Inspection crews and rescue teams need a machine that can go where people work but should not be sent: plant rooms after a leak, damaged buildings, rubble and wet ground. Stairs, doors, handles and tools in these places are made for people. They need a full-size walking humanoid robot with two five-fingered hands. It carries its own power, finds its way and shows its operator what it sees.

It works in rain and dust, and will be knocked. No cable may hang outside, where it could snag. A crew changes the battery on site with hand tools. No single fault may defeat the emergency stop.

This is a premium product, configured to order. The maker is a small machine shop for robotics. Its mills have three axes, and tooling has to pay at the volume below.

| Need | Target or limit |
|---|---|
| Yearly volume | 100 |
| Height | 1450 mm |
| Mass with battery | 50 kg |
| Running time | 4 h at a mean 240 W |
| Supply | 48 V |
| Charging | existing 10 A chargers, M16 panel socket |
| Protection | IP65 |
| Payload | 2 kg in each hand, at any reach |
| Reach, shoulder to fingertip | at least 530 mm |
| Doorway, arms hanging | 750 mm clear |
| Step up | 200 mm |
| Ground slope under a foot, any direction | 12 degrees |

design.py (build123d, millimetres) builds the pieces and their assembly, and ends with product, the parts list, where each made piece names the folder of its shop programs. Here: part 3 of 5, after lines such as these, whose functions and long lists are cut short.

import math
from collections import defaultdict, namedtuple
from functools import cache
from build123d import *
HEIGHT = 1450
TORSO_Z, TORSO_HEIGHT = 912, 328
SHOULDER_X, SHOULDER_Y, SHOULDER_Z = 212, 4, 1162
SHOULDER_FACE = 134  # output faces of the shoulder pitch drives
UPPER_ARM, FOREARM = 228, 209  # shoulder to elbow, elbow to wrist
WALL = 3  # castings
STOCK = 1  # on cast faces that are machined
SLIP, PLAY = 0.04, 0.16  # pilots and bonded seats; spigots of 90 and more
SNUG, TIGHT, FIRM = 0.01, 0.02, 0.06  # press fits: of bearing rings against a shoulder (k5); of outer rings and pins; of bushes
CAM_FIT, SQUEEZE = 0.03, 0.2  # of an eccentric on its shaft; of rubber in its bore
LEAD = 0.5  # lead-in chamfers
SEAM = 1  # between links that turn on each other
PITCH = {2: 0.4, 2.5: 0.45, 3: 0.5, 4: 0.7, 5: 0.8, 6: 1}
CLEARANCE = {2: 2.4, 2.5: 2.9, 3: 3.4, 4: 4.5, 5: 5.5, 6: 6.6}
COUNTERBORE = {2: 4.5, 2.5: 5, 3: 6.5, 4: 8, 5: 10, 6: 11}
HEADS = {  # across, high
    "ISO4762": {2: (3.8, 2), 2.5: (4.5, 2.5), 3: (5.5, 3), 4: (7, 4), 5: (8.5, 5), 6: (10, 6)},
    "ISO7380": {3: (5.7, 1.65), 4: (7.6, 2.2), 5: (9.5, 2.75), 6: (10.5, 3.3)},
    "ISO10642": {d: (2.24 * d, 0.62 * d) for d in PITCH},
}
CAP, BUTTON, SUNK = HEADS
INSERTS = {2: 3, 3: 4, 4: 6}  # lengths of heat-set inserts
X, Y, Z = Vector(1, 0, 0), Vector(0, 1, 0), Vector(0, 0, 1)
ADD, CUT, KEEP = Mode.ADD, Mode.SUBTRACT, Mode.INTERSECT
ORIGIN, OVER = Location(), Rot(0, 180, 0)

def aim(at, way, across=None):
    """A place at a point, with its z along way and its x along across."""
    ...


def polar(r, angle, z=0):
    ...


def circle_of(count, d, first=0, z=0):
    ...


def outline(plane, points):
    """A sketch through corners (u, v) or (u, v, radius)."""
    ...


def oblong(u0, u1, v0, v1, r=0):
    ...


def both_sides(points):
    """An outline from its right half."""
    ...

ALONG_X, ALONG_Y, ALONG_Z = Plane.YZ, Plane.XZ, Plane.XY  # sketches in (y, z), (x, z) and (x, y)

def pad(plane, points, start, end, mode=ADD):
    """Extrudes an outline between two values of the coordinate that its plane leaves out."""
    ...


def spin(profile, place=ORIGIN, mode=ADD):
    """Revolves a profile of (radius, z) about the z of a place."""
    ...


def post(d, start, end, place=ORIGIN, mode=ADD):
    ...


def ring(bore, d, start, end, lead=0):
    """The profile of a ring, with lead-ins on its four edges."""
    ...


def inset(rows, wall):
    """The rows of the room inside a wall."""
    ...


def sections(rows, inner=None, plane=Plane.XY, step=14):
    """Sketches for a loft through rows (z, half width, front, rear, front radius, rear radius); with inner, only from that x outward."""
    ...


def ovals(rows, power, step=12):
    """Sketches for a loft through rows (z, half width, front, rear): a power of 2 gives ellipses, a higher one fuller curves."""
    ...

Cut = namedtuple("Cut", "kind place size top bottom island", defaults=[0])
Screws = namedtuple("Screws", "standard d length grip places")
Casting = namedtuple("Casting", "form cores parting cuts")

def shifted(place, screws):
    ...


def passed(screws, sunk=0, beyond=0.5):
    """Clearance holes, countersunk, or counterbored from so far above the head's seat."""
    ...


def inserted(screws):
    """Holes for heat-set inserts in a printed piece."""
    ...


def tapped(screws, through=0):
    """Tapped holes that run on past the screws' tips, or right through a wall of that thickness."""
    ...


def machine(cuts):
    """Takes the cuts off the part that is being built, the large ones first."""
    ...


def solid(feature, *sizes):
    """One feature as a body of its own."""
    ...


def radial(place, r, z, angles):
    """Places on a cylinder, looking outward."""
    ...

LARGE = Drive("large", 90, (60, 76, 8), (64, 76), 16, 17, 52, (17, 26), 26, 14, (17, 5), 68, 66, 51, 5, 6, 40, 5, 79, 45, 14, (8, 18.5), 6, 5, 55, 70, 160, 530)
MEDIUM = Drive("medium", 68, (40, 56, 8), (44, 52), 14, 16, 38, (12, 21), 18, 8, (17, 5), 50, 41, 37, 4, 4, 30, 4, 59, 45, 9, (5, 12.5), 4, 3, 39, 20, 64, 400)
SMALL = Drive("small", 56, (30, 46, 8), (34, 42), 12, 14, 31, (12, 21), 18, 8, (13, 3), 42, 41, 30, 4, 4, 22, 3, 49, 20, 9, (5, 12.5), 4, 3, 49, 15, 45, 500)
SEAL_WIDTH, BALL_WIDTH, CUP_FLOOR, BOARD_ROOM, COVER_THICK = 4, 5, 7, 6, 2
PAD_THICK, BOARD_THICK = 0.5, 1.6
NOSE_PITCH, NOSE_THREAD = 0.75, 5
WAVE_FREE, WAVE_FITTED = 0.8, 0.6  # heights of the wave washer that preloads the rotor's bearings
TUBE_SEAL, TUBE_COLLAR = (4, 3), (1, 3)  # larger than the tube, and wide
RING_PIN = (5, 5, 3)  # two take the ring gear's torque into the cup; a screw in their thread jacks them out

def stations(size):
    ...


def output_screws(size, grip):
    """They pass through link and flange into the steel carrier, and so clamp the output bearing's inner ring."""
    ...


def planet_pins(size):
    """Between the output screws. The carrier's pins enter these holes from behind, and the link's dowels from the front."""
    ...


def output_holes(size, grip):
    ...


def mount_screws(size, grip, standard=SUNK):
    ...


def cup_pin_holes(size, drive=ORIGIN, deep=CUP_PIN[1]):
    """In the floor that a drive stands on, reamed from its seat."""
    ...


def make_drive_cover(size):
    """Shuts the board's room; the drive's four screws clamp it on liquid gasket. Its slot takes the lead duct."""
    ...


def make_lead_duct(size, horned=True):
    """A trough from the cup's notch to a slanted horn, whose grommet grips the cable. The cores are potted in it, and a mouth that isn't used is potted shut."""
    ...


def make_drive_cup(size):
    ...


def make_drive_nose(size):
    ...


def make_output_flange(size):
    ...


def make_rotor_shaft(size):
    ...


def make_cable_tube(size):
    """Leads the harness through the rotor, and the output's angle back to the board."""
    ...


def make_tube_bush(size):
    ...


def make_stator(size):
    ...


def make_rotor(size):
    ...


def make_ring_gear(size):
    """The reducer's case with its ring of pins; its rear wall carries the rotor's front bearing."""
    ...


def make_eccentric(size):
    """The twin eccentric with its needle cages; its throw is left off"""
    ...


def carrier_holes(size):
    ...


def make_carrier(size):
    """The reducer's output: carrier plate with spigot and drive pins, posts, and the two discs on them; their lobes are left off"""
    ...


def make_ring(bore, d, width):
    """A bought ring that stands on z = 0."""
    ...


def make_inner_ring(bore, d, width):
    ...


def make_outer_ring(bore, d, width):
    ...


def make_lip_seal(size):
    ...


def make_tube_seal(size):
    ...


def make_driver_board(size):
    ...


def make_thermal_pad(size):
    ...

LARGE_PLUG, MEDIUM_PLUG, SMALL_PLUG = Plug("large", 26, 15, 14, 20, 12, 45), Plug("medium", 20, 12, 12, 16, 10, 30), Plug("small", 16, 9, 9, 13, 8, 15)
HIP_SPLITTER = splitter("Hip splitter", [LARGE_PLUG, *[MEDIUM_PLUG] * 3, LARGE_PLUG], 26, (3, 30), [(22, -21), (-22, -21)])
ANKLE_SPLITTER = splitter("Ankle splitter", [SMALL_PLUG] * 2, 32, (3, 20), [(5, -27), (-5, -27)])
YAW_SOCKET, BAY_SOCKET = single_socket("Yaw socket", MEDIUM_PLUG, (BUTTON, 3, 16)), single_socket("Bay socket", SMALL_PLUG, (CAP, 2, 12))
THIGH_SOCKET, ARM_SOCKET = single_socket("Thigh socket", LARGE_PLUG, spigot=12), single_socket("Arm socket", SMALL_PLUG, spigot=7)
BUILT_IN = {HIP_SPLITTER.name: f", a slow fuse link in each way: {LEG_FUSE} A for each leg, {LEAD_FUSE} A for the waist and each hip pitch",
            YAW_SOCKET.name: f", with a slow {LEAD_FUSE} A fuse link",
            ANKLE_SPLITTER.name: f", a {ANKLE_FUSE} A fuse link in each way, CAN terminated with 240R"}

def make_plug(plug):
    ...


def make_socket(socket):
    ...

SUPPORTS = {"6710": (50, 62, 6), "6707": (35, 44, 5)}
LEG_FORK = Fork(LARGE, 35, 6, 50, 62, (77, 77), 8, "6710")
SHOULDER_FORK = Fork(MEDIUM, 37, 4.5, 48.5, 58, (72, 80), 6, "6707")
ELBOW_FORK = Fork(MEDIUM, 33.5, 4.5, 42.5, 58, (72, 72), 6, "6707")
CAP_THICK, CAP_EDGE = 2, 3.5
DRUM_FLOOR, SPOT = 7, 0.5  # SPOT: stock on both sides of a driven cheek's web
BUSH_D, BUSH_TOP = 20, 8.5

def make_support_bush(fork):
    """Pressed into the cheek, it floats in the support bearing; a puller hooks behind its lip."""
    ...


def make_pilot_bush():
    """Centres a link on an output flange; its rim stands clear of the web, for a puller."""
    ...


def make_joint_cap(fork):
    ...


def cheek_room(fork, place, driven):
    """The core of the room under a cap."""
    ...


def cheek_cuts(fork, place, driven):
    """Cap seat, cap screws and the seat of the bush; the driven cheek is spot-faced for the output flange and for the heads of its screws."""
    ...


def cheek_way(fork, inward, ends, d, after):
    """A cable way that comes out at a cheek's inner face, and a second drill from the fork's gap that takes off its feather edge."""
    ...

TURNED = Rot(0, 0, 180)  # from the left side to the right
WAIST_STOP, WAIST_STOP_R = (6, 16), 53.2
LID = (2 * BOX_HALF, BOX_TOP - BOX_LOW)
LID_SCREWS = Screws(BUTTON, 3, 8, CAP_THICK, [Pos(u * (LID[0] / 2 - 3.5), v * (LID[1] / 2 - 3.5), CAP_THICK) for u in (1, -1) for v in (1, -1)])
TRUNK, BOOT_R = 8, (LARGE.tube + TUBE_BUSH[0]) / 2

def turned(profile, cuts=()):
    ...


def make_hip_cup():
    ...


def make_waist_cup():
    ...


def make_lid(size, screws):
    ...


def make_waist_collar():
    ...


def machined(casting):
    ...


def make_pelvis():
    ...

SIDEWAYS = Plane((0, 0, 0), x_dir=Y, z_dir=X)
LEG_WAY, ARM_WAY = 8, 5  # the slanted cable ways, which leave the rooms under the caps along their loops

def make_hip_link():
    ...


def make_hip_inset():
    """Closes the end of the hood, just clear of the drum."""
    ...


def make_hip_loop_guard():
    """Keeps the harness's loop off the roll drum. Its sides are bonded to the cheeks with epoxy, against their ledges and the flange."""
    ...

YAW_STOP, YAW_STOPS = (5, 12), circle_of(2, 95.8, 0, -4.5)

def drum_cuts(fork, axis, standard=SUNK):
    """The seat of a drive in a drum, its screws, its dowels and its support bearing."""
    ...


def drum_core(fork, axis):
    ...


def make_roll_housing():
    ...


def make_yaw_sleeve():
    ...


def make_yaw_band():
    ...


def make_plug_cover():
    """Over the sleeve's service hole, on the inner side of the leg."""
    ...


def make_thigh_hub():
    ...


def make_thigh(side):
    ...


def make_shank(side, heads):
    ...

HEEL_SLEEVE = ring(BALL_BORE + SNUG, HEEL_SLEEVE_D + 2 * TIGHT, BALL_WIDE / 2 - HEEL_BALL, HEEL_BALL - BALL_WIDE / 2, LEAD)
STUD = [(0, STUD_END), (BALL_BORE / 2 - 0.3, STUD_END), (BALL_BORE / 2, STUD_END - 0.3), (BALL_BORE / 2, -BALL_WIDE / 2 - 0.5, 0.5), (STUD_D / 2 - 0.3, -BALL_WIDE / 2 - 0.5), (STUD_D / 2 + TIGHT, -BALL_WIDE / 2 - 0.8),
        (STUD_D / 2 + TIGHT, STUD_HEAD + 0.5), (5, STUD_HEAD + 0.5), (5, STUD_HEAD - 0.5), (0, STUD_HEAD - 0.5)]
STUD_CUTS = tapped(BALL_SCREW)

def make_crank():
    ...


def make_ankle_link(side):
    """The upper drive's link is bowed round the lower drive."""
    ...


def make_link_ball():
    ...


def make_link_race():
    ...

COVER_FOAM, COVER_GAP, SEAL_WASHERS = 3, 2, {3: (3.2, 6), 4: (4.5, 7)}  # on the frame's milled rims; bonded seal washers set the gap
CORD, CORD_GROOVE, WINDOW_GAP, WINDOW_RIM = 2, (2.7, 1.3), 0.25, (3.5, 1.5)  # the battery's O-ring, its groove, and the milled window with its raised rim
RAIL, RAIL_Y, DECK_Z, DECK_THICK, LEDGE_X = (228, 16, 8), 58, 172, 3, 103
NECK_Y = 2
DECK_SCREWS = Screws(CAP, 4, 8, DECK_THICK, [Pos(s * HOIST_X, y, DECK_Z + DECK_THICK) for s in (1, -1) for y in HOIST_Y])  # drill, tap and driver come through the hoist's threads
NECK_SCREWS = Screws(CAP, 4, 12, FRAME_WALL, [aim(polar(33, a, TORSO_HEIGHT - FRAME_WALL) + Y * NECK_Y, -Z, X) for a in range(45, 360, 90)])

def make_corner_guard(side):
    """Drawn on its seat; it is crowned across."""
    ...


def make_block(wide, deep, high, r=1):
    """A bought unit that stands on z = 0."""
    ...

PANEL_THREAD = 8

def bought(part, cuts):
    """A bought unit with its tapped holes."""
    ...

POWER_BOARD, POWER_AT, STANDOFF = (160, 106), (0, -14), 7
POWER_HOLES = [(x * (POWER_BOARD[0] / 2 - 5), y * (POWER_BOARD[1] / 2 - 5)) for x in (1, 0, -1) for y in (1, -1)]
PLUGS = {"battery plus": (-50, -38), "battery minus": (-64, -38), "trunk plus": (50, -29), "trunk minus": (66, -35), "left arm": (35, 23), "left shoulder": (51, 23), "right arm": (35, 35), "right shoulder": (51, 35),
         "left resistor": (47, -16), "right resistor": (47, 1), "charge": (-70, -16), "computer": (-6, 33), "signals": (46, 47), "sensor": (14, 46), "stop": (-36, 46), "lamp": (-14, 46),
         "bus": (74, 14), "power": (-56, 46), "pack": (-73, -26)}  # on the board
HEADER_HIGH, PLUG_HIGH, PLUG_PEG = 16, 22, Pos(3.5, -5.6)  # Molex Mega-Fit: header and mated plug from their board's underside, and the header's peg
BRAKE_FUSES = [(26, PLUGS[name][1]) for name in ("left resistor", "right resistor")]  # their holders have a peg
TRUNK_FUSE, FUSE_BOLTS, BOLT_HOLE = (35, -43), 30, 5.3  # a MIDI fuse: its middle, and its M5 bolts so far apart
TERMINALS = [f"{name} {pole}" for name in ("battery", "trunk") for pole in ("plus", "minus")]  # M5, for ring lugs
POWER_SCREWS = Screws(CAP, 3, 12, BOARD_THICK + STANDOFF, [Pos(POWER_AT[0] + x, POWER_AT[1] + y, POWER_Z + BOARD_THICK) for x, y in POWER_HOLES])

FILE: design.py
RESISTORS = {s: Pos(s * 92, 0, DECK_Z + DECK_THICK) for s in (1, -1)}
RESISTOR_SCREWS = Screws(CAP, 3, 6, 3, [Pos(s * 11, s * 20, 3) for s in (1, -1)])
CLIP_AT = Pos(40, -83, DECK_Z + DECK_THICK)  # grips the trunk
CLIP_SCREW = Screws(CAP, 3, 6, 3, [Pos(0, 12.5, 3)])
IMU_AT = Pos(0, 54, DECK_Z + DECK_THICK)
IMU_SCREWS = Screws(CAP, 3, 8, 5, [IMU_AT * Pos(x, 0, 5) for x in (-17, 17)])
DECK = both_sides([(20, -66, 2), (26, -74, 2), (118, -74, 3), (118, 74, 3)])
DECK_WINDOWS = [oblong(s * 10, s * 64, -50, 24, 8) for s in (1, -1)]
DECK_TAPS = [*tapped(POWER_SCREWS, DECK_THICK), *tapped(IMU_SCREWS, DECK_THICK), *tapped(shifted(CLIP_AT, CLIP_SCREW), DECK_THICK),
             *(cut for at in RESISTORS.values() for cut in tapped(shifted(at, RESISTOR_SCREWS), DECK_THICK))]


def make_deck():
    with BuildPart() as part:
        pad(ALONG_Z, DECK, DECK_Z, DECK_Z + DECK_THICK)
        for window in DECK_WINDOWS:
            pad(ALONG_Z, window, DECK_Z - 1, DECK_Z + 4, CUT)
        machine([*passed(DECK_SCREWS), *DECK_TAPS])
    return part.part


def make_power_board():
    with BuildPart() as part:
        with BuildSketch():
            RectangleRounded(*POWER_BOARD, 3)
            with Locations(*POWER_HOLES):
                Circle(1.6, mode=CUT)
            with Locations(*BRAKE_FUSES):
                Circle(1.2, mode=CUT)
            with Locations(*(Pos(*PLUGS[f"{side} {limb}"]) * Rot(0, 0, 90) * PLUG_PEG for side in ("left", "right") for limb in ("arm", "shoulder"))):
                Circle(0.9, mode=CUT)
            with Locations(TRUNK_FUSE), GridLocations(FUSE_BOLTS, 1, 2, 1):
                Circle(BOLT_HOLE / 2, mode=CUT)
            with Locations(*(PLUGS[name] for name in TERMINALS)):
                Circle(BOLT_HOLE / 2, mode=CUT)
        extrude(amount=BOARD_THICK)
    return part.part


def make_brake_resistor():
    with BuildPart() as part:
        add(make_block(29, 50, RESISTOR_SCREWS.grip, 2))
        add(make_block(16, 50, 16, 1))
        machine(passed(RESISTOR_SCREWS))
    return part.part


def make_trunk_clip():
    with BuildPart() as part:
        pad(ALONG_Z, oblong(-4, 4, 0, 16, 2), 0, CLIP_SCREW.grip)
        post(TRUNK + 4, 0, 10)
        post(TRUNK, 0, 10, mode=CUT)
        machine(passed(CLIP_SCREW))
    return part.part


def make_imu():
    with BuildPart() as part:
        add(make_block(42, 24, 5, 3))
        add(make_block(26, 24, 12, 2))
        machine(passed(shifted(IMU_AT.inverse(), IMU_SCREWS)))
    return part.part


# ---------------------------------------------------------------- neck and head; the origin is the middle of the neck's foot
HEAD_Z = TORSO_Z + TORSO_HEIGHT
HEAD_TOP = HEIGHT - HEAD_Z
NECK_TOP, NECK_R, NECK_BORE_UP, NECK_HOLE, HELMET_FLOOR = 38, 34, 50, 24, 11
NECK = [(NECK_BORE_UP / 2, 0), (41.5, 0), (41.5, 1), (NECK_R, 21, 50), (NECK_R, NECK_TOP), (NECK_HOLE / 2, NECK_TOP), (NECK_HOLE / 2, NECK_TOP - 4), (NECK_BORE_UP / 2, NECK_TOP - 4)]
HELMET = [(16, 16, -67, -46), (35, 33, -76, -6), (57, 47, -84, 32), (79, 59, -92, 64), (100, 68, -98, 90), (121, 73, -103, 99), (145, 74.5, -105, 104), (165, 72.5, -102, 98),
          (185, 64, -91, 86), (200, 48, -69, 64), (207, 31, -45, 42), (HEAD_TOP, 11, -17, 14)]
FULLNESS, HATCH_Y = 2.4, 66
FACE = [(-122, 129), (-7, 108, 15), (10, 82, 8), (-63, 22), (-122, 22)]
FACE_WALL = [(-122, 133), (-64, 122), (0, 122), (19, 82, 12), (-60, 15), (-122, 15)]
LINER = both_sides([(9, 25, 3), (43, 72, 10), (45, 103, 6)])
CAMERA, CAMERA_Z, CAMERA_FRONT = (120, 26, 25), 158, -112
LIDAR_AT = Pos(0, -35, FACE_WALL[1][1])
HELMET_SCREWS = Screws(CAP, 4, 12, 4, [p * OVER for p in circle_of(4, 38, 45, NECK_TOP - 4)])
CAMERA_AT = aim((0, CAMERA_FRONT + CAMERA[2], CAMERA_Z), -Y, X)
CAMERA_SCREWS = Screws(CAP, 3, 8, WALL, [CAMERA_AT * OVER * Pos(x, 0, WALL) for x in (-22, 22)])
GASKET, GASKET_GAP, LIDAR_RING = 1.5, 1, 42
LIDAR_SCREWS = Screws(CAP, 3, 8, WALL + GASKET_GAP, [LIDAR_AT * Pos(x, -20, -WALL - GASKET_GAP) * OVER for x in (-33, 33)])  # from below, beside the chin
HATCH_SCREWS = Screws(CAP, 3, 10, 3 + GASKET_GAP, [aim((x, HATCH_Y + GASKET_GAP + 3, z), Y, X) for x, z in ((54, 135), (-54, 135), (0, 92), (0, 188))])
SIDE_LIGHT, SIDE_LIGHT_IN = [(-8, 146, 8), (31, 94, 8), (59, 161, 8)], [(0, 143.5, 4), (30, 103.5, 4), (51.5, 155, 4)]
LIGHT_FLOOR, LIGHT_WINDOW = 63, (26, 151.5)  # the window lets the lamp shine into the top of the frame
NECK_CUTS = [*passed(HELMET_SCREWS), *tapped(shifted(Pos(0, -NECK_Y, -TORSO_HEIGHT), NECK_SCREWS))]
HELMET_INSERTS = (HELMET_SCREWS, HATCH_SCREWS)
FACE_RIM, RIM_PROUD = [(-122, 134), (-3.5, 112.5, 20), (16.5, 81, 13), (-61, 17.5), (-122, 17.5)], 1.6  # a bead round the open face
SIDE_SLIT = ((24.5, 128.5), 22, 3, 36)  # middle, length, width, slant


def make_neck():
    return turned(NECK, NECK_CUTS)


@cache
def skull(wall=0):
    rows = inset(HELMET[:-1], wall)[1:] if wall > 0 else [(z, w - wall, front + wall, rear - wall) for z, w, front, rear in HELMET]
    with BuildPart() as part:
        loft(ovals(rows[:-1] + [(HEAD_TOP - 6, 26, -38, 35)] if wall > 0 else rows, FULLNESS))
    return part.part


def on_face(points, start, end, mode=ADD):
    """An outline laid in the slope of the open face, between two depths."""
    slope = [(FACE[1][0] - 2.6, 112), *FACE[2:3], (FACE[3][0], FACE[3][1])]
    with BuildPart() as part:
        pad(ALONG_Y, points, -80, 40)
        pad(ALONG_X, [(p[0] + start, *p[1:]) for p in slope] + [(p[0] + end, *p[1:]) for p in reversed(slope)], -60, 60, KEEP)
    add(part.part, mode=mode)


def grown(points, more):
    """An outline moved out from its middle."""
    middle = sum((Vector(*p[:2]) for p in points), Vector()) / len(points)
    return [(*tuple(Vector(*p[:2]) + (Vector(*p[:2]) - middle).normalized() * more)[:2], p[2]) for p in points]


@cache
def helmet_shell():
    wide, high, deep = CAMERA
    with BuildPart() as room:
        add(skull(WALL))
        pad(ALONG_Y, oblong(-80, 80, CAMERA_Z - 17, CAMERA_Z + 17), -120, CAMERA_FRONT + deep + WALL, CUT)
        pad(ALONG_Z, oblong(-60, 60, -90, 60), 0, NECK_TOP + HELMET_FLOOR, CUT)
        post(2 * NECK_R - 6, NECK_TOP + HELMET_FLOOR, 70)
        pad(ALONG_X, FACE_WALL, -90, 90, CUT)
        pad(ALONG_Y, oblong(-4, 4, 60, 92), HATCH_Y - 13, 120, CUT)
        pad(ALONG_Y, oblong(-4, 4, 188, HEAD_TOP), HATCH_Y - 13, 120, CUT)
        for s in (1, -1):
            pad(ALONG_X, grown(SIDE_LIGHT, 5), s * 75 - 15, s * 75 + 15, CUT)
        for place in HATCH_SCREWS.places:
            post(11, -16, 40, place, CUT)
    with BuildPart() as part:
        add(skull(-RIM_PROUD))
        pad(ALONG_X, FACE_RIM, -90, 90, KEEP)
        add(skull())
        pad(ALONG_Y, oblong(-wide / 2 - 2.5, wide / 2 + 2.5, CAMERA_Z - 15.5, CAMERA_Z + 15.5, 14), CAMERA_FRONT + 1, -45)
        post(2 * NECK_R, NECK_TOP, 75)
        spin([(0, 0), (42, 0), (NECK_R + 1, 21), (NECK_R + 0.5, NECK_TOP), (0, NECK_TOP)], mode=CUT)
        pad(ALONG_X, FACE, -90, 90, CUT)
        add(room.part, mode=CUT)
    return part.part


def make_helmet():
    wide, high, deep = CAMERA
    with BuildPart() as part:
        add(helmet_shell())
        pad(ALONG_Y, oblong(-90, 90, 0, 220), HATCH_Y, 120, CUT)
        pad(ALONG_Y, oblong(-wide / 2 - 0.2, wide / 2 + 0.2, CAMERA_Z - high / 2 - 0.2, CAMERA_Z + high / 2 + 0.2, 12.5), -120, CAMERA_FRONT + deep, CUT)
        on_face(grown(LINER, 0.4), -3, 4, CUT)
        for s in (1, -1):
            with BuildPart(mode=CUT):
                pad(ALONG_X, grown(SIDE_LIGHT, 0.4), s * (LIGHT_FLOOR + 10) - 10, s * (LIGHT_FLOOR + 10) + 10)
                pad(ALONG_X, grown(SIDE_LIGHT_IN, -0.4), -90, 90, CUT)
            with BuildSketch(ALONG_X.offset(s * (LIGHT_FLOOR - 2))):
                with Locations(LIGHT_WINDOW):
                    SlotOverall(18, 4, rotation=12.5)
            extrude(amount=2.5, both=True, mode=CUT)
            with BuildSketch(ALONG_X.offset(s * (LIGHT_FLOOR + 12))):
                with Locations(SIDE_SLIT[0]):
                    SlotOverall(*SIDE_SLIT[1:])
            extrude(amount=4.5, both=True, mode=CUT)
        machine([*passed(CAMERA_SCREWS), *(cut for screws in HELMET_INSERTS for cut in inserted(screws)), Cut("drill", ORIGIN, NECK_HOLE, NECK_TOP + HELMET_FLOOR + 1, NECK_TOP - 1),
                 Cut("drill", LIDAR_AT, 41, 1, -20), Cut("mill", LIDAR_AT, LIDAR_RING + 2 * CORD + 0.5, 1, -0.75 * CORD), *passed(LIDAR_SCREWS),
                 *(Cut("mill", p, COUNTERBORE[3], 6, -GASKET_GAP) for p in LIDAR_SCREWS.places), Cut("drill", CAMERA_AT, 12, 1, -WALL - 1)])
    return part.part


def make_helmet_hatch():
    with BuildPart() as part:
        add(helmet_shell())
        pad(ALONG_Y, oblong(-90, 90, 0, 220), HATCH_Y + GASKET_GAP, 120, KEEP)
        machine(passed(HATCH_SCREWS, 40))
    return part.part


def hatch_rim(wall):
    """Corners round the skull, where the hatch begins."""
    face = split(skull(wall), Plane((0, HATCH_Y + GASKET_GAP, 0), z_dir=Y), mode=Mode.PRIVATE).faces().filter_by(GeomType.PLANE).sort_by(SortBy.AREA)[-1]
    return [(p.X, p.Z, 20) for p in face.outer_wire().positions([k / 48 for k in range(48)])]


def make_hatch_gasket():
    outer, inner, spots = hatch_rim(0), grown(hatch_rim(WALL), -1), [(p.position.X, p.position.Z) for p in HATCH_SCREWS.places]
    with BuildPart() as part:
        pad(ALONG_Z, outer, 0, GASKET)
        with BuildPart(mode=CUT):
            pad(ALONG_Z, inner, -1, 2)
            for spot in spots:
                post(15, -2, 3, Pos(*spot), CUT)
        machine([Cut("drill", Pos(*spot), SEAL_WASHERS[3][1], 2, -1) for spot in spots])
    return part.part


def make_face_liner():
    with BuildPart() as part:
        on_face(LINER, 1.5, 3.9)
    return part.part


def make_side_light(side):
    with BuildPart() as part:
        pad(ALONG_X, SIDE_LIGHT, side * (LIGHT_FLOOR + 10) - 10, side * (LIGHT_FLOOR + 10) + 10)
        pad(ALONG_X, SIDE_LIGHT_IN, -90, 90, CUT)
        add(skull(-0.8), mode=KEEP)
    return part.part


CAMERA_HOLES = tapped(shifted(CAMERA_AT.inverse(), CAMERA_SCREWS))


def make_camera():
    return bought(make_block(*CAMERA, 12.5), CAMERA_HOLES)


LIDAR_HOLES = tapped(shifted(LIDAR_AT.inverse(), LIDAR_SCREWS))


def make_lidar():
    """Upside down, with its dome in the open face."""
    with BuildPart() as part:
        add(make_block(54, 54, 26, 8))
        pad(ALONG_Z, oblong(-38, 38, -26, -14, 4), 0, 7)
        spin([(0, 0), (20, 0), (20, -33, 19), (0, -33)])
    return bought(part.part, LIDAR_HOLES)


def make_lidar_seal():
    with BuildPart() as part:
        Torus((LIDAR_RING + CORD) / 2, CORD / 2)
    return part.part


# ---------------------------------------------------------------- shoulder; the origin is the middle of the roll axis
SHOULDER_AXIS = aim((0, 0, 0), Y, -X)
SHOULDER_DRUM, NECK_FACE = 77, SHOULDER_FACE - SHOULDER_X
SHOULDER_NECK = [(NECK_FACE - STOCK, 40, -40, 40, 40, 40), (-68, 38.5, -38, 38, 36, 36), (-50, 35, -31.5, 31.5, 16, 16), (-16, 34, -30, 30, 8, 8)]
PAD_BOX = (33, -26, 14)  # half width, lowest z and least x
ARM_SEAM, ARM_YAW_Z = -107, -122
YAW_FLOOR = 4  # over a small drive in a fork; the bay above it lets the harness bend into the drive
BAY_Z = stations(SMALL).rear - YAW_FLOOR  # about that drive: its socket on the bay's floor, and the lid of the window beside it
BAY_SOCKET_AT, BAY_LID_AT = aim((-1.5, 16, BAY_Z - SMALL_PLUG.thick / 2), X, Y), aim((0, 33, BAY_Z - 9.5), Y, X)
BAY_WINDOW, BAY_LID = oblong(-17, 17, -7.5, 7.5, 4), (46, 20)
BAY_PLUG_WAY = [X * SMALL_PLUG.nose, Z * -7.7, X * -8.5, Y * 40]  # out of its socket, over it, and through the window
BAY_LID_SCREWS = Screws(SUNK, 2, 5, CAP_THICK, [Pos(s * (BAY_LID[0] / 2 - 3.2), 0, CAP_THICK) for s in (1, -1)])
ARM_YAW = aim((0, 0, ARM_YAW_Z), -Z, -Y)
ARM_FORK = [(-12, 37, -42, 42, 14, 14), (-42, 35.5, -44, 44, 22, 22), (-66, 35, -38.5, 38.5, 27, 27), (ARM_SEAM - STOCK, 35, -37, 37, 28, 28)]
SPOT_D = 6
FORK_SPOTS = [aim(at, X) for at in ((35, 16, -34), (32.5, 17, -87))]
SHOULDER_CABLE = [Vector(-15, -46, -19), Vector(-5, -37, -48)]


def pad_band(more):
    half, low, inner = PAD_BOX
    with BuildPart() as part:
        pad(ALONG_X, oblong(-half - more, half + more, low - more, 50, 4), inner - more, 90)
        post(SHOULDER_DRUM - 4, -50, 50, SHOULDER_AXIS, CUT)
    return part.part


@cache
def shoulder_casting():
    fork, half = SHOULDER_FORK, SHOULDER_FORK.gap - SEAM
    floor = fork.gap + stations(MEDIUM).rear - DRUM_FLOOR
    with BuildPart() as form:
        spin([(0, -half), (37.5, -half), (SHOULDER_DRUM / 2, 1 - half), (SHOULDER_DRUM / 2, half - 1), (37.5, half), (0, half)], SHOULDER_AXIS)
        loft(sections(SHOULDER_NECK, plane=SIDEWAYS, step=9))
    with BuildPart() as window:
        pad(ALONG_X, oblong(-20, 29, -21, 21, 8), NECK_FACE + 6, 90)
        add(pad_band(0.2))
    flange = aim((NECK_FACE, 0, 0), -X, Y)
    cuts = [*drum_cuts(fork, SHOULDER_AXIS, CAP), Cut("face", flange, 0, 5, 0), Cut("ream", flange, BUSH_D, 0, -6.5),
            *(Cut("drill", flange * Pos(p.position.X, p.position.Y), CLEARANCE[4], 0, -6.5) for p in output_screws(MEDIUM, 6).places),
            *(Cut("ream", flange * p, MEDIUM.out_screw, 0, -6.5) for p in planet_pins(MEDIUM))]
    hollow = solid(spin, ring(50, 69, -90, floor), SHOULDER_AXIS)
    return Casting(form.part, [(drum_core(fork, SHOULDER_AXIS), Y), (hollow, -Y), (window.part, X)], Plane((0, 0, 0), z_dir=Y), cuts)


def make_shoulder_link():
    return machined(shoulder_casting())


def make_shoulder_pad():
    with BuildPart() as part:
        add(pad_band(0))
        post(SHOULDER_DRUM, -50, 50, SHOULDER_AXIS, KEEP)
    return part.part


def yaw_seat(drive):
    """The seat of a small drive in a fork's tube, with the opening for the harness, the dowel holes, a drain, and the window to its plug."""
    rear, screws = stations(SMALL).rear, shifted(drive, mount_screws(SMALL, YAW_FLOOR, CAP))
    return [Cut("mill", drive, SMALL.d + 0.1, rear + 3, rear), Cut("mill", drive, 32, rear + 1, rear - YAW_FLOOR - 0.5), *(Cut("drill", p * OVER, CLEARANCE[3], YAW_FLOOR, -0.5) for p in screws.places),
            *cup_pin_holes(SMALL, drive, YAW_FLOOR), Cut("drill", drive * Location(polar(SMALL.d / 2 + 0.5, 50)), 4, rear + 3, rear - YAW_FLOOR - 2),
            Cut("tap", drive * BAY_SOCKET_AT * BAY_SOCKET.screws.places[0] * Pos(0, 0, -BAY_SOCKET.screws.grip) * OVER, BAY_SOCKET.screws.d, YAW_FLOOR, 0),
            Cut("pocket", drive * BAY_LID_AT, bay_lid_seat(0.2, 2), 5, 0), Cut("pocket", drive * BAY_LID_AT, BAY_WINDOW, 1, -8), *tapped(shifted(drive * BAY_LID_AT, BAY_LID_SCREWS))]


def bay_lid_seat(more, above=0):
    x, y = (size / 2 + more for size in BAY_LID)
    return oblong(-x, x, -y, y + above, 4 + more)


@cache
def arm_fork_casting():
    fork, seat = SHOULDER_FORK, SHOULDER_FORK.seat + STOCK
    cuts, bay = yaw_seat(ARM_YAW), ARM_YAW_Z - stations(SMALL).rear + YAW_FLOOR
    with BuildPart() as form:
        post(86, -41, 41, SHOULDER_AXIS)
        for s in (1, -1):
            with BuildSketch(Plane.XZ.offset(41 * s)):
                Circle(43)
            with BuildSketch(Plane.XZ.offset(seat * s)):
                Ellipse(37.3, 41.3)
            loft()
        loft(sections(ARM_FORK))
    with BuildPart() as gap:
        post(SHOULDER_DRUM + 2 * SEAM, -fork.gap, fork.gap - SPOT, SHOULDER_AXIS)
        pad(ALONG_Y, [(0, -39.3), (30, -6), (70, -6), (70, 90), (-70, 90), (-70, -46)], -fork.gap, fork.gap - SPOT)
        pad(ALONG_Z, oblong(-29, 29, -33, 33, 22), bay, -10)
        pad(ALONG_Z, oblong(-11, 3, SPOT - fork.gap, -20, 2), bay + 2, -10)
    room = solid(pad, ALONG_Z, oblong(-32, 32, -34, 34, 25), -160, ARM_YAW_Z - stations(SMALL).rear - 2)
    cuts += [Cut("face", aim((0, 0, ARM_SEAM), -Z, X), 0, 5, 0), *cheek_cuts(fork, SHOULDER_AXIS, True), *cheek_cuts(fork, SHOULDER_AXIS * OVER, False),
             *cheek_way(fork, Y, SHOULDER_CABLE, ARM_WAY, 11), *(Cut("mill", p, SPOT_D, 3, 0) for p in FORK_SPOTS)]
    cores = [(gap.part, Z), (room, -Z), (cheek_room(fork, SHOULDER_AXIS, True), Y), (cheek_room(fork, SHOULDER_AXIS * OVER, False), -Y)]
    return Casting(form.part, cores, Plane((0, 0, 0), z_dir=Y), cuts)


def make_arm_fork():
    return machined(arm_fork_casting())


# ---------------------------------------------------------------- upper arm and elbow; the origin is the middle of the elbow axis
HUB_D, HUB_LENGTH, HUB_FLOOR, HUB_SCREW_Z = 58, 18, 6, 8  # about a small drive's output
ARM_HUB = [(3.5, -2.5), (6.2, -2.5), (6.5 - SLIP / 2, -2.2), (6.5 - SLIP / 2, 0), (HUB_D / 2 - LEAD, 0), (HUB_D / 2 - SLIP / 2, LEAD), (HUB_D / 2 - SLIP / 2, HUB_LENGTH - LEAD), (HUB_D / 2 - LEAD, HUB_LENGTH),
           (22, HUB_LENGTH), (22, HUB_FLOOR), (3.5, HUB_FLOOR)]
ELBOW_AXIS = aim((0, 0, 0), X, Z)
ELBOW_DRUM = 76
ARM_TOP = UPPER_ARM + ARM_SEAM - SEAM
UPPER_HUB = Pos(0, 0, UPPER_ARM) * ARM_YAW
UPPER_ROWS = [(ARM_TOP + STOCK, 35, -37, 37, 28, 28), (95, 34, -35.5, 36, 26, 27), (80, 33, -31, 35, 18, 26), (55, 30.5, -19.5, 32, 8, 22), (22, 28.5, -10, 24, 5, 12)]
UPPER_ROOM = [(95, 27, -27, 27, 25, 25), (82, 26.8, -26, 26.8, 24, 25), (55, 24.5, -15, 24, 12, 19), (24, 23, -7, 19, 4, 11)]
UPPER_FACET = [(-37.5, 99.5), (-17.5, 52.5), (-6, 18), (-50, 18), (-50, 99.5)]  # the flat that the bent forearm comes to
FOREARM_SEAM, FOREARM_ROLL_Z = -94, -126
FOREARM_ROLL = aim((0, 0, FOREARM_ROLL_Z), -Z, -X)
ELBOW_ROWS = [(-16, 40.5, -30, 31, 8, 8), (-42, 40, -33, 33.5, 22, 22), (-66, 36.5, -35, 35, 32, 32), (FOREARM_SEAM - STOCK, 35.5, -35.5, 35.5, 35.5, 35.5)]
ELBOW_CABLE = [Vector(-40.8, 13, -21), Vector(-33.5, 3, -51)]


def hub_screws(r, angles):
    return Screws(SUNK, 4, 10, r - HUB_D / 2, radial(ORIGIN, r, HUB_SCREW_Z, angles))


UPPER_SCREWS = {1: hub_screws(33, (45, 135, 225)), -1: hub_screws(33, (135, 225, 315))}  # to the inside and the back
FOREARM_SCREWS = hub_screws(33, (45, 135, 225))
HAND_BOARD, HAND_BOARD_BORE, HAND_BOARD_HOLES = 54.5, 7, [(0, 24.8), (0, -24.8)]  # it lies on the forearm's hub with its parts toward the wrist
HAND_BOARD_AT = Pos(0, 0, HUB_LENGTH)
HAND_BOARD_SCREWS = Screws(CAP, 2, 6, BOARD_THICK, [Pos(x, y, HUB_LENGTH + BOARD_THICK) for x, y in HAND_BOARD_HOLES])
HAND_PLUGS = {"power": (17, -3), "bus": (-19, 0), "fingers": (0, -9)}
ARM_HUB_CUTS = [*output_holes(SMALL, HUB_FLOOR), *tapped(hub_screws(33, (45, 135, 225, 315)), 7), *tapped(HAND_BOARD_SCREWS)]


def make_hand_board():
    with BuildPart() as part:
        with BuildSketch():
            Circle(HAND_BOARD / 2)
            Circle(HAND_BOARD_BORE / 2, mode=CUT)
            with Locations(*HAND_BOARD_HOLES):
                Circle(1.1, mode=CUT)
            with Locations(Pos(*HAND_PLUGS["power"]) * TURNED * PLUG_PEG):
                Circle(0.9, mode=CUT)
        extrude(amount=BOARD_THICK)
    return part.part


def make_arm_hub():
    return turned(ARM_HUB, ARM_HUB_CUTS)


@cache
def upper_arm_casting(side):
    fork, half = ELBOW_FORK, ELBOW_FORK.gap - SEAM
    with BuildPart() as form:
        loft(sections(UPPER_ROWS))
        pad(ALONG_X, UPPER_FACET, -40, 40, CUT)
        spin([(0, -half), (37, -half), (ELBOW_DRUM / 2, 1 - half), (ELBOW_DRUM / 2, half - 1), (37, half), (0, half)], ELBOW_AXIS)
    with BuildPart() as room:
        loft(sections(UPPER_ROOM), ruled=True)
        post(HUB_D - 2 * STOCK, UPPER_HUB.position.Z - HUB_LENGTH + STOCK, 160)
    cuts = [*drum_cuts(fork, ELBOW_AXIS), Cut("face", ORIGIN, 0, ARM_TOP + 5, ARM_TOP), Cut("bore", ORIGIN, HUB_D, ARM_TOP, UPPER_HUB.position.Z - HUB_LENGTH), *passed(shifted(UPPER_HUB, UPPER_SCREWS[side]), 7),
            Cut("mill", aim((0, -8, 44), -X * side), SPOT_D, 32, 27.5)]
    return Casting(form.part, [(drum_core(fork, ELBOW_AXIS), X), (room.part, Z)], Plane((0, 0, 0), z_dir=X), cuts)


def make_upper_arm(side):
    return machined(upper_arm_casting(side))


@cache
def elbow_fork_casting(side):
    fork, seat, r = ELBOW_FORK, ELBOW_FORK.seat + STOCK, ELBOW_DRUM / 2
    cuts, bay = yaw_seat(FOREARM_ROLL), FOREARM_ROLL_Z - stations(SMALL).rear + YAW_FLOOR
    with BuildPart() as form:
        spin([(0, -seat), (r - 1.2, -seat), (r, 3 - seat), (r, seat - 3), (r - 1.2, seat), (0, seat)], ELBOW_AXIS)
        loft(sections(ELBOW_ROWS))
        extrude(outline(Plane(FOREARM_ROLL * BAY_LID_AT).offset(SPOT), bay_lid_seat(-0.3)), 10, dir=-Y)
    with BuildPart() as gap:
        post(ELBOW_DRUM + 2 * SEAM, -fork.gap, fork.gap - SPOT, ELBOW_AXIS)
        pad(ALONG_X, [(-19.2, -29.5), (-43.5, -66), (-70, -66), (-70, 90), (70, 90), (70, -22), (0, -22)], -fork.gap, fork.gap - SPOT)
        pad(ALONG_Z, [(-30, -21, 14), (30, -21, 14), (30, 29, 24), (-30, 29, 24)], bay, -10)
        pad(ALONG_Z, oblong(-fork.gap, -20, -4, 8, 2), bay + 5, -10)
    room = solid(post, 62, -160, bay - YAW_FLOOR - 2)
    cuts += [Cut("face", aim((0, 0, FOREARM_SEAM), -Z, X), 0, 5, 0), *cheek_cuts(fork, ELBOW_AXIS, True), *cheek_cuts(fork, ELBOW_AXIS * Rot(180, 0, 0), False),
             *cheek_way(fork, X, ELBOW_CABLE, ARM_WAY, 10), Cut("mill", radial(ORIGIN, 0, -76, [-90 - 21 * side])[0], SPOT_D, 38, 34)]
    cores = [(gap.part, Z), (room, -Z), (cheek_room(fork, ELBOW_AXIS, True), X), (cheek_room(fork, ELBOW_AXIS * OVER, False), -X)]
    return Casting(form.part, cores, Plane((0, 0, 0), z_dir=X), cuts)


def make_elbow_fork(side):
    return machined(elbow_fork_casting(side))


# ---------------------------------------------------------------- forearm; z runs from the roll drive's output toward the wrist
WRIST, WRIST_BORE, WRIST_DEEP = FOREARM + FOREARM_ROLL_Z, 32, 14
FOREARM_TOP = FOREARM_ROLL_Z - FOREARM_SEAM + SEAM
FOREARM_SHELL = [(HUB_D / 2 + LEAD, FOREARM_TOP), (35.5, FOREARM_TOP), (35.5, FOREARM_TOP + 3), (34.6, 8, 150), (22, 64, 120), (19.5, WRIST), (WRIST_BORE / 2 + LEAD, WRIST), (WRIST_BORE / 2, WRIST - LEAD),
                 (WRIST_BORE / 2, 67), (19, 63), (27.8, HUB_LENGTH + 5), (27.8, HUB_LENGTH), (HUB_D / 2, HUB_LENGTH), (HUB_D / 2, FOREARM_TOP + LEAD)]
WRIST_SCREWS = Screws(SUNK, 3, 10, 4.5, radial(ORIGIN, WRIST_BORE / 2 + 4.2, WRIST - 7, (45, 135, 225)))
FOREARM_CUTS = [*passed(FOREARM_SCREWS, 3), *passed(WRIST_SCREWS), *(Cut("mill", p, SPOT_D, 4, 0) for r, z in ((33, -9), (26.7, 38)) for p in radial(ORIGIN, r, z, (45, 225)))]
FOREARM_TURN = {1: Rot(0, 0, -117), -1: Rot(0, 0, 27)}  # keeps the screws to the inside and the back


def make_forearm():
    return turned(FOREARM_SHELL, FOREARM_CUTS)


# ---------------------------------------------------------------- hand; its origin is the middle of the wrist, and its back is +x
PALM = [(0, 21, -21, 21, 21, 21), (-14, 20, -26, 27, 16, 16), (-36, 17, -39, 43.5, 12, 8), (-58, 15, -40, 44, 9, 8), (-71, 13, -39, 44, 7, 7)]
PALM_LEAN = Rot(0, -4, 0)
LONG, SHORT = (37, 42), (30, 30)  # a finger's two segments
FINGERS = {"index": (Pos(7, -29, -78) * Rot(0, 4, 0), LONG), "middle": (Pos(7, -8, -81) * Rot(0, 5, 0), LONG), "ring": (Pos(7, 13, -78) * Rot(0, 6, 0), LONG), "little": (Pos(7, 34, -75) * Rot(0, 6, 0), SHORT),
           "thumb": (Pos(-13, -35, -46) * Rot(-22, 13, -80), SHORT)}  # the thumb closes on the side of the bent index, as on a key
PINCH = {**dict.fromkeys(FINGERS, 50), "thumb": 8}  # degrees
# A finger is drawn from its knuckle toward -z and closes toward -x.
ACTUATOR, ACTUATOR_Z = 12, (9, 41)
ACTUATOR_SCREW = Screws(CAP, 2, 5, 2, [aim((-ACTUATOR / 2 - 2, 0, 22), -X, Y)])

# Under the palm's pad lies a bay, where the fingers' leads plug into their junction. Two screws in the edge of the hand hold the pad by its tabs
PAD_X, PAD_EDGE, PAD_TABS = -4, oblong(-11, 60, -66, -11, 6), [(26.5, -48), (26.5, -61)]
PAD_SCREWS = Screws(CAP, 2, 6, 3, [aim((PAD_X + 3, y + 3, z), Y, X) for y, z in PAD_TABS])
PALM_BAY, LEAD_WAY = Vector(5, 4, -19), 7.5
JUNCTION, JUNCTION_Y, JUNCTION_Z, JUNCTION_FLOOR = (6, 41, 10), 13, -34, 1  # its size, the middle of its mouths, and the x that it lies on
SERVO_PLUG, SERVO_PITCH, SERVO_NOSE = (3.5, 5.5, 7), 6.6, 4
SERVO_WAYS = ["index", "thumb", "middle", "feed", "ring", "little"]
JUNCTION_SCREWS = Screws(CAP, 2, 8, JUNCTION[0], [aim((-JUNCTION[0] / 2, y, -7), -X, Y) for y in (10.5, -10.5)])
ANCHOR = Vector(-3.4, 0, 2.4)  # the link's pivot on the actuator; mirrored at the middle joint
FINGER_HALF, EAR_Y, TANG_PIN, LINK_Y = 7.5, 5.4, -14, (-3.2, -2.2)
CASE_HALF, LEVER_Y, FINGER_PLAY = 2, (2.2, 5.2), 0.2
FINGER_PIN = 2
PIN_HOLE = FINGER_PIN + 0.1 - TIGHT  # printed tight, then drilled; the pins are bonded in
ACROSS = aim((0, 0, 0), Y, X)


def wrist_screws(side):
    return shifted(Pos(0, 0, FOREARM) * FOREARM_ROLL * FOREARM_TURN[side], WRIST_SCREWS)


def junction_at(side):
    return Pos(side * (JUNCTION_FLOOR - JUNCTION[0] / 2), JUNCTION_Y, JUNCTION_Z) * (ORIGIN if side > 0 else TURNED)


def servo_way(name):
    """The y of a mouth of the junction, from its middle."""
    return (SERVO_WAYS.index(name) - (len(SERVO_WAYS) - 1) / 2) * SERVO_PITCH


def servo_outline(y=0):
    """One corner is cut off as a key."""
    a, b = SERVO_PLUG[0] / 2, SERVO_PLUG[1] / 2
    return [(-a, y - b), (a, y - b), (a, y + b), (1 - a, y + b), (-a, y + b - 1)]


def make_servo_plug():
    return solid(pad, ALONG_Z, servo_outline(), -SERVO_NOSE, SERVO_PLUG[2] - SERVO_NOSE)


def make_hand_junction():
    thick, wide, long = JUNCTION
    with BuildPart() as part:
        pad(ALONG_Z, oblong(-thick / 2, thick / 2, -wide / 2, wide / 2, 1), -long, 0)
        for name in SERVO_WAYS:
            pad(ALONG_Z, servo_outline(servo_way(name)), -SERVO_NOSE, 0, CUT)
        machine(passed(JUNCTION_SCREWS))
    return part.part


@cache
def palm_shell():
    """Palm and pad in one, with the bay between them."""
    thumb, half = FINGERS["thumb"][0], JUNCTION[1] / 2 + 0.5
    with BuildPart() as part:
        loft([s.moved(PALM_LEAN) for s in sections([(4, *PALM[0][1:]), *PALM[1:]], step=9)])
        with BuildPart():
            loft([s.moved(thumb) for s in sections([(9, 9.5, -9.5, 9.5, 5, 5), (30, 10, -10, 10, 5, 5), (50, 7, -7, 7, 5, 5)], step=8)])
        pad(ALONG_Z, oblong(-40, 40, -40, 40), 0, 20, CUT)
        spin([(0, 0), (WRIST_BORE / 2 - 0.1, 0), (WRIST_BORE / 2 - 0.1, WRIST_DEEP - 1), (WRIST_BORE / 2 - 1, WRIST_DEEP), (0, WRIST_DEEP)])
        extrude(outline(Plane(thumb).offset(9), oblong(-40, 9, -9.5, 9.5, 4)), 70, dir=-thumb.z_axis.direction, mode=CUT)
        post(20, -16, WRIST_DEEP, mode=CUT)
        pad(ALONG_X, oblong(-8.5, 18, JUNCTION_Z + 3, -13.5, 3), -12, 14, CUT)
        pad(ALONG_X, [(JUNCTION_Y - half, JUNCTION_Z - JUNCTION[2] - 0.5), (JUNCTION_Y + half, JUNCTION_Z - JUNCTION[2] - 0.5), (JUNCTION_Y + half, -27, 6), (17, -14), (JUNCTION_Y - half, -14)], -8, JUNCTION_FLOOR, CUT)
    return part.part


def pad_room(more):
    with BuildPart() as part:
        pad(ALONG_X, grown(PAD_EDGE, more), -30, PAD_X)
        for y, z in PAD_TABS:
            pad(ALONG_X, oblong(y - 5.5 - more, y, z - 3.5 - more, z + 3.5 + more), PAD_X, PAD_X + 6 + more)
    return part.part


def make_palm(side):
    with BuildPart() as part:
        add(palm_shell())
        add(pad_room(0.3), mode=CUT)
        for name, (place, _) in FINGERS.items():
            half = ACTUATOR / 2 + 0.1
            extrude(outline(Plane(place).offset(ACTUATOR_Z[1]), oblong(0.1 - half, half + 0.1, -half, half, 3)), 45, dir=-place.z_axis.direction, mode=CUT)
            if name != "thumb":
                extrude(outline(Plane(place).offset(9), oblong(-30, 30, -10.8, 10.8)), 20, dir=-place.z_axis.direction, mode=CUT)
            start, end = (place * Pos(0, 0, ACTUATOR_Z[1] + 1.5)).position, Z * -5 if name == "thumb" else PALM_BAY
            post(LEAD_WAY, -2, (end - start).length, aim(start, end - start), CUT)  # lets the lead's plug through to the bay
            machine(passed(shifted(place, ACTUATOR_SCREW), 12))
        for y in (-18.5, 2.5, 23.5):  # flutes in the back
            start, end = Vector(25, y * 0.45, -14), Vector(21.2, y, -76)
            spin([(0, 0), (3, 0), (5.5, (end - start).length), (0, (end - start).length)], aim(start, end - start), CUT)
        machine([*passed(PAD_SCREWS, 16), *inserted(shifted(junction_at(1), JUNCTION_SCREWS))])
        if side < 0:
            mirror(about=Plane.YZ, mode=Mode.REPLACE)
        machine(inserted(wrist_screws(side)))
    return part.part


def make_palm_pad(side):
    with BuildPart() as part:
        add(palm_shell())
        add(pad_room(0), mode=KEEP)
        machine(inserted(PAD_SCREWS))
        if side < 0:
            mirror(about=Plane.YZ, mode=Mode.REPLACE)
    return part.part


def make_actuator_case():
    with BuildPart() as part:
        pad(ALONG_Z, oblong(-ACTUATOR / 2, ACTUATOR / 2, -ACTUATOR / 2, ACTUATOR / 2, 3), *ACTUATOR_Z)
        pad(ALONG_Y, [(-5.8, 10), (-5.8, -5.8, 5.7), (5.8, -5.8, 5.7), (5.8, 10)], -CASE_HALF, CASE_HALF)
        post(FINGER_PIN, -5.1, -CASE_HALF, Location(ANCHOR) * ACROSS)
        spin([(0, -1.3), (2.75, -1.3), (2.75, 0.3), (2, 0.3), (2, CASE_HALF), (0, CASE_HALF)], ACROSS, CUT)
    return bought(part.part, tapped(ACTUATOR_SCREW))


def make_actuator_lever():
    inner, outer = LEVER_Y
    with BuildPart() as part:
        spin([(0, -1.25), (2.7, -1.25), (2.7, 0.25), (1.97, 0.25), (1.97, inner), (5.5, inner), (5.5, outer), (0, outer)], ACROSS)
        pad(ALONG_Y, [(-3, 0), (-3, -19, 1), (3, -19, 1), (3, 0)], *LEVER_Y)
        post(FINGER_PIN, *LEVER_Y, Pos(0, 0, TANG_PIN) * ACROSS, CUT)
    return part.part


def link_pivot(length):
    return Vector(-ANCHOR.X, 0, ANCHOR.Z - length)


def proximal_holes(length):
    return [Cut("drill", Pos(0, 0, z) * ACROSS, PIN_HOLE, FINGER_HALF + 0.5, end) for z, end in ((TANG_PIN, LINK_Y[1]), (-length, -FINGER_HALF - 0.5))]


def make_proximal(length):
    with BuildPart() as part:
        pad(ALONG_Y, [(-6.4, 6.4, 6.3), (-6.4, -5), (-8, -8), (-8, 8 - length), (-6.2, 5 - length), (-6.2, -6.2 - length, 6.1), (6.2, -6.2 - length, 6.1), (8, 3 - length), (8.5, -2), (6.4, 6.4, 5)], -FINGER_HALF, FINGER_HALF)
        pad(ALONG_Z, oblong(-8.1, 8.6, -FINGER_HALF - 0.1, FINGER_HALF + 0.1, 4), -length - 10, 10, KEEP)
        for z in (0, -length):
            post(14, -EAR_Y, EAR_Y, Pos(0, 0, z) * ACROSS, CUT)
        pad(ALONG_Y, [(-10, -7), (0, -7), (0, 0), (10, -1), (10, 10), (-10, 10)], -EAR_Y, EAR_Y, CUT)
        pad(ALONG_Y, [(-10, 7 - length), (0, 7 - length), (0, -length), (10, 1 - length), (10, -10 - length), (-10, -10 - length)], -EAR_Y, EAR_Y, CUT)
        pad(ALONG_Z, oblong(-5.7, 5.7, LINK_Y[0] - 0.5, LINK_Y[1] + 0.5), -length, 0, CUT)
        pad(ALONG_Z, oblong(-3.1, 3.1, LEVER_Y[0] - 0.1, LEVER_Y[1] + 0.1), -19.5, 0, CUT)
        post(FINGER_PIN + 0.5, -FINGER_HALF - 1, 0, Location(link_pivot(length)) * ACROSS, CUT)  # lets the link's pin in
        machine(proximal_holes(length))
    return part.part


DISTAL_HOLES = [Cut("drill", place * ACROSS * OVER, PIN_HOLE, EAR_Y, -EAR_Y - 0.5) for place in (ORIGIN, Location(link_pivot(0)))]


def make_distal(length):
    """Its tang is a clevis, which carries the link's pin on both sides of the link."""
    with BuildPart() as part:
        loft(sections([(-7, 7.3, -7.2, 7.2, 4, 4), (-0.45 * length, 7.5, -7.3, 7.3, 5, 5), (6 - length, 6, -6.4, 6.4, 5, 5), (2 - length, 4.6, -5.2, 5.2, 4.2, 4.2), (-length, 2.2, -2.8, 2.8, 1.8, 1.8)], step=4))
        pad(ALONG_Y, [(-5.5, -8), (-5.5, 5.8, 5.4), (6.2, 5.8, 4.5), (6.2, -8)], FINGER_PLAY - EAR_Y, EAR_Y - FINGER_PLAY)
        pad(ALONG_Y, oblong(-7, 7, -2, 7), LINK_Y[0] - FINGER_PLAY, LINK_Y[1] + FINGER_PLAY, CUT)
        machine(DISTAL_HOLES)
    return part.part


def finger_link_length(length):
    return (link_pivot(length) - ANCHOR).length


def make_finger_link(length):
    with BuildPart() as part:
        with BuildSketch():
            Rectangle(finger_link_length(length), 3)  # its waist passes the middle joint's pin
            with GridLocations(finger_link_length(length), 1, 2, 1):
                Circle(FINGER_PIN / 2 + 1.1)
                Circle(FINGER_PIN / 2 + 0.05, mode=CUT)
        extrude(amount=LINK_Y[1] - LINK_Y[0])
    return part.part


# ---------------------------------------------------------------- standard parts
def make_screw(standard, d, length):
    head, high = HEADS[standard][d]
    r, tip, top = d / 2, 0.6 * PITCH[d], high * (standard != SUNK)
    crown = {CAP: [(r, 0), (head / 2, 0), (head / 2, 0.9 * high), (0.45 * head, high)], BUTTON: [(r, 0), (head / 2, 0), (head / 2, 0.15 * high), (0.42 * head, 0.55 * high), (0.28 * head, high)], SUNK: [(r, -high), (head / 2, 0)]}
    with BuildPart() as part:
        spin([(0, -length), (r - tip, -length), (r, tip - length), *crown[standard], (0, top)])
        with BuildSketch(Plane.XY.offset(top)):
            RegularPolygon((0.4 if standard == CAP else 0.3) * d, 6, major_radius=False)
        extrude(amount=-0.55 * high, mode=CUT)
    return part.part


def make_insert(d):
    with BuildPart() as part:
        spin(ring(d, d + 1, -INSERTS[d], 0))
    return part.part


def make_twin_gland(d, length, bore, apart):
    with BuildPart() as part:
        with BuildSketch():
            Circle(d / 2)
            with GridLocations(apart, 1, 2, 1):
                Circle(bore / 2, mode=CUT)
        extrude(amount=length)
    return part.part


def make_dowel(d, length):
    lead = d / 10
    with BuildPart() as part:
        spin([(0, 0), (d / 2 - lead, 0), (d / 2, lead), (d / 2, length - lead), (d / 2 - lead, length), (0, length)])
    return part.part


# ---------------------------------------------------------------- pieces
SILVER, GREY, DARK, BLACK = "aluminium", "#6b6b6d paint", "#3c3c3e paint", "#1c1c1e paint"
CASTING, ALLOY, STRONG, SHEET = "aluminium A356", "aluminium 6061-T6", "aluminium 7075-T6", "aluminium 5052-H32"
pieces, makers = {}, {}


def made(name, material, finish, maker, *sizes, **more):
    pieces[name], makers[name] = {"folder": name.lower().replace(" ", "_"), "material": material, "finish": finish, **more}, (maker, sizes)


def buy(name, sold_as, maker, *sizes, **more):
    pieces[name], makers[name] = {"bought": sold_as, **more}, (maker, sizes)


def threads(cuts):
    return [{"male": False, "d": c.size, "pitch": PITCH[c.size], "from": (c.place * Pos(0, 0, c.top)).position, "to": (c.place * Pos(0, 0, c.bottom)).position} for c in cuts]


def panel_thread(d, male=True):
    return [{"male": male, "d": d, "pitch": 1, "from": [0, 0, 0], "to": [0, 0, -PANEL_THREAD if male else 3]}]


def buy_bearing(name, sold_as, sizes, **more):
    buy(name + " inner", sold_as, make_inner_ring, *sizes, **more)
    buy(name + " outer", sold_as, make_outer_ring, *sizes, **more)


BEARINGS = {12: "6801", 17: "6803"}  # sealed (2RS), with C3 clearance, which their names leave out
for bore, d in ((12, 21), (17, 26)):
    buy_bearing("Bearing " + BEARINGS[bore], "BEARING " + BEARINGS[bore], (bore, d, BALL_WIDTH))
    buy(f"Wave washer {d}", f"wave spring washer for a {d} bore, 40 N", make_ring, d - 3, d - 0.4, WAVE_FREE, material="spring steel", finish="steel", grams=0.2, flexible=True)
for number, sizes in SUPPORTS.items():
    buy_bearing("Bearing " + number, "thin-section ball bearing {}-2RS, {} x {} x {}".format(number, *sizes), sizes, material="steel", finish="steel", grams={"6710": 17, "6707": 8}[number])
# Motor: rated and peak N m, watts, and grams of stator and rotor; grams of the reducer's ring, carrier and eccentric, and of an output bearing's ring; that bearing's static kN.
for size, (rated, peak, watts), grams, static in ((LARGE, (1.5, 4.8, 770), (290, 70, 230, 200, 12, 40), 8.7), (MEDIUM, (0.62, 2, 170), (150, 40, 120, 75, 7, 28), 5.9), (SMALL, (0.37, 1.1, 160), (85, 25, 80, 38, 6, 22), 4.6)):
    n, nose = " " + size.name, {"d": size.d - 4, "pitch": NOSE_PITCH, "from": [0, 0, -SEAM]}
    made("Drive cup" + n, STRONG, SILVER, make_drive_cup, size, threads=[{**nose, "male": False, "to": [0, 0, -SEAM - NOSE_THREAD - 2 * NOSE_PITCH]}])
    made("Drive nose" + n, STRONG, SILVER, make_drive_nose, size, threads=[{**nose, "male": True, "to": [0, 0, -SEAM - NOSE_THREAD]}])
    made("Drive cover" + n, SHEET, SILVER, make_drive_cover, size)
    made("Output flange" + n, STRONG, SILVER, make_output_flange, size)
    made("Rotor shaft" + n, "alloy steel 42CrMo4", "steel", make_rotor_shaft, size)
    made("Cable tube" + n, "stainless steel 304", "stainless steel", make_cable_tube, size)
    motor = f"frameless brushless motor {size.d - 8} x {size.stack - 1}, 48 V {watts} W, {rated} N m rated, {peak} N m peak"
    buy("Stator" + n, motor, make_stator, size, material="steel", finish="copper", grams=grams[0])
    buy("Rotor" + n, motor, make_rotor, size, material="steel", finish="blackened steel", grams=grams[1])
    reducer = f"hollow twin-disc cycloidal reducer set {size.d - 5}, {size.ratio}:1, {size.rated} N m rated, {size.peak} N m peak"
    for name, maker, weight in zip(("Ring gear", "Planet carrier", "Eccentric"), (make_ring_gear, make_carrier, make_eccentric), grams[2:]):
        buy(name + n, reducer, maker, size, material="steel", finish="steel", grams=weight)
    pieces["Planet carrier" + n]["threads"] = threads(carrier_holes(size))
    buy_bearing("Crossed rollers" + n, "slim crossed roller bearing {} x {} x {}, C0 {} kN".format(*size.rollers, static), size.rollers, material="steel", finish="steel", grams=grams[5])
    buy("Lip seal" + n, f"rotary shaft lip seal NBR {size.seal[0]} x {size.seal[1]} x {SEAL_WIDTH}", make_lip_seal, size, material="rubber NBR", finish="black rubber", grams=size.d // 15)
for size in (LARGE, SMALL):  # the medium drive shares these with the small one
    n = " " + size.name
    made("Driver board" + n, "FR4", "green", make_driver_board, size)
    made("Thermal pad" + n, "silicone", "#7f93a8 rubber", make_thermal_pad, size)
    buy("Rotor magnet" + n, f"encoder ring magnet, sintered NdFeB, diametral, {size.balls[0]} x {size.balls[1] - 4} x 1.5", make_ring, size.balls[0] + SLIP, size.balls[1] - 4, 1.5, material="steel", finish="blackened steel", grams=1)
    buy("Output magnet" + n, f"push-on encoder ring magnet, plastic-bonded NdFeB, diametral, {size.tube} x {size.tube + 4} x 1.5", make_ring, size.tube - SQUEEZE / 2, size.tube + 4, 1.5, material="PA6", finish="black plastic", grams=1)
    buy("Tube seal" + n, f"rotary shaft lip seal NBR {size.tube} x {size.tube + TUBE_SEAL[0]} x {TUBE_SEAL[1]}", make_tube_seal, size, material="rubber NBR", finish="black rubber", grams=0.5)
    made("Tube bush" + n, "acetal (POM)", "white plastic", make_tube_bush, size)
    made("Lead duct" + n, "PA12", "black plastic", make_lead_duct, size)
made("Lead duct plain", "PA12", "black plastic", make_lead_duct, SMALL, False)
for plug in (LARGE_PLUG, MEDIUM_PLUG, SMALL_PLUG):
    buy("Plug " + plug.name, f"latching cable plug, IP67, 60 V {plug.amps} A and CAN pair, crimp contacts", make_plug, plug, material="PA6", finish="#d8b020 plastic", grams=plug.amps // 4)
for socket in (HIP_SPLITTER, ANKLE_SPLITTER, YAW_SOCKET, BAY_SOCKET, THIGH_SOCKET, ARM_SOCKET):
    kind = f"potted {len(socket.plugs)}-way splitter" if socket.plugs[1:] else "cable socket"
    buy(socket.name, f"{kind}, IP67, 60 V {min(sum(plug.amps for plug in socket.plugs), 80)} A and CAN pair" + BUILT_IN.get(socket.name, ""), make_socket, socket,
        material="PA6", finish="black plastic", grams=sum(plug.amps // 4 for plug in socket.plugs))
buy("Ring pin", "hardened pull dowel {} m6 x {}, tapped M{} right through".format(*RING_PIN), turned, ring(RING_PIN[2] - 0.5, RING_PIN[0] + TIGHT, 0, RING_PIN[1], 0.3), material="bearing steel 100Cr6", finish="steel", grams=0.6)
made("Pilot bush", "stainless steel 303", "stainless steel", make_pilot_bush)
for fork in (LEG_FORK, ELBOW_FORK):
    made("Support bush " + fork.size.name, "stainless steel 303", "stainless steel", make_support_bush, fork)
FORKS = {"Leg cap": LEG_FORK, "Shoulder cap": SHOULDER_FORK, "Elbow cap": ELBOW_FORK}
for name, fork in FORKS.items():
    made(name, SHEET, GREY, make_joint_cap, fork)

made("Pelvis", CASTING, SILVER, make_pelvis)
made("Pelvis lid", SHEET, SILVER, make_lid, LID, LID_SCREWS)
made("Hip cup", ALLOY, SILVER, make_hip_cup)
made("Waist cup", ALLOY, BLACK, make_waist_cup)
made("Waist collar", ALLOY, SILVER, make_waist_collar)
buy("Waist stop pin", "hardened dowel {} m6 x {}".format(*WAIST_STOP), make_dowel, *WAIST_STOP, material="bearing steel 100Cr6", finish="steel", grams=3.5)
made("Hip link", CASTING, SILVER, make_hip_link)
made("Hip inset", "PA12", BLACK, make_hip_inset)
made("Hip loop guard", "PA12", "black plastic", make_hip_loop_guard)
made("Roll housing", CASTING, SILVER, make_roll_housing)
made("Yaw sleeve", ALLOY, BLACK, make_yaw_sleeve)
made("Yaw band", ALLOY, SILVER, make_yaw_band)
made("Plug cover", "PA12", DARK, make_plug_cover)
made("Thigh hub", ALLOY, BLACK, make_thigh_hub)
buy("Yaw stop pin", "hardened dowel {} m6 x {}".format(*YAW_STOP), make_dowel, *YAW_STOP, material="bearing steel 100Cr6", finish="steel", grams=1.8)
HALVES, HANDS, LINKS = {1: "drive half", -1: "bearing half"}, {1: "left", -1: "right"}, {-1: "Long ankle link", 1: "Short ankle link"}
SHANK_HALVES = {1: "open half", -1: "floor half"}
for side in (1, -1):
    made("Thigh " + HALVES[side], CASTING, SILVER, make_thigh, side)
    for leg in (1, -1):
        made(f"Shank {SHANK_HALVES[side]} {HANDS[leg]}", CASTING, SILVER, make_shank, side, -leg)
    made(LINKS[side], STRONG, DARK, make_ankle_link, side)
    made("Corner guard " + HANDS[side], "PA12", BLACK, make_corner_guard, side)
    made("Side light " + HANDS[side], "resin", "#14867f plastic", make_side_light, side)  # tinted and translucent
    made("Upper arm " + HANDS[side], CASTING, SILVER, make_upper_arm, side)
    made("Palm " + HANDS[side], "PA12", DARK, make_palm, side)
    made("Palm pad " + HANDS[side], "PA12", DARK, make_palm_pad, side)
made("Crank", STRONG, SILVER, make_crank)
buy("Link ball", "spherical plain bearing GEG6C", make_link_ball, material="steel", finish="steel", grams=4)
buy("Link race", "spherical plain bearing GEG6C", make_link_race, material="steel", finish="steel", grams=4)
made("Ball stud", "stainless steel 420", "stainless steel", turned, STUD, STUD_CUTS)
made("Heel sleeve", "stainless steel 420", "stainless steel", turned, HEEL_SLEEVE)
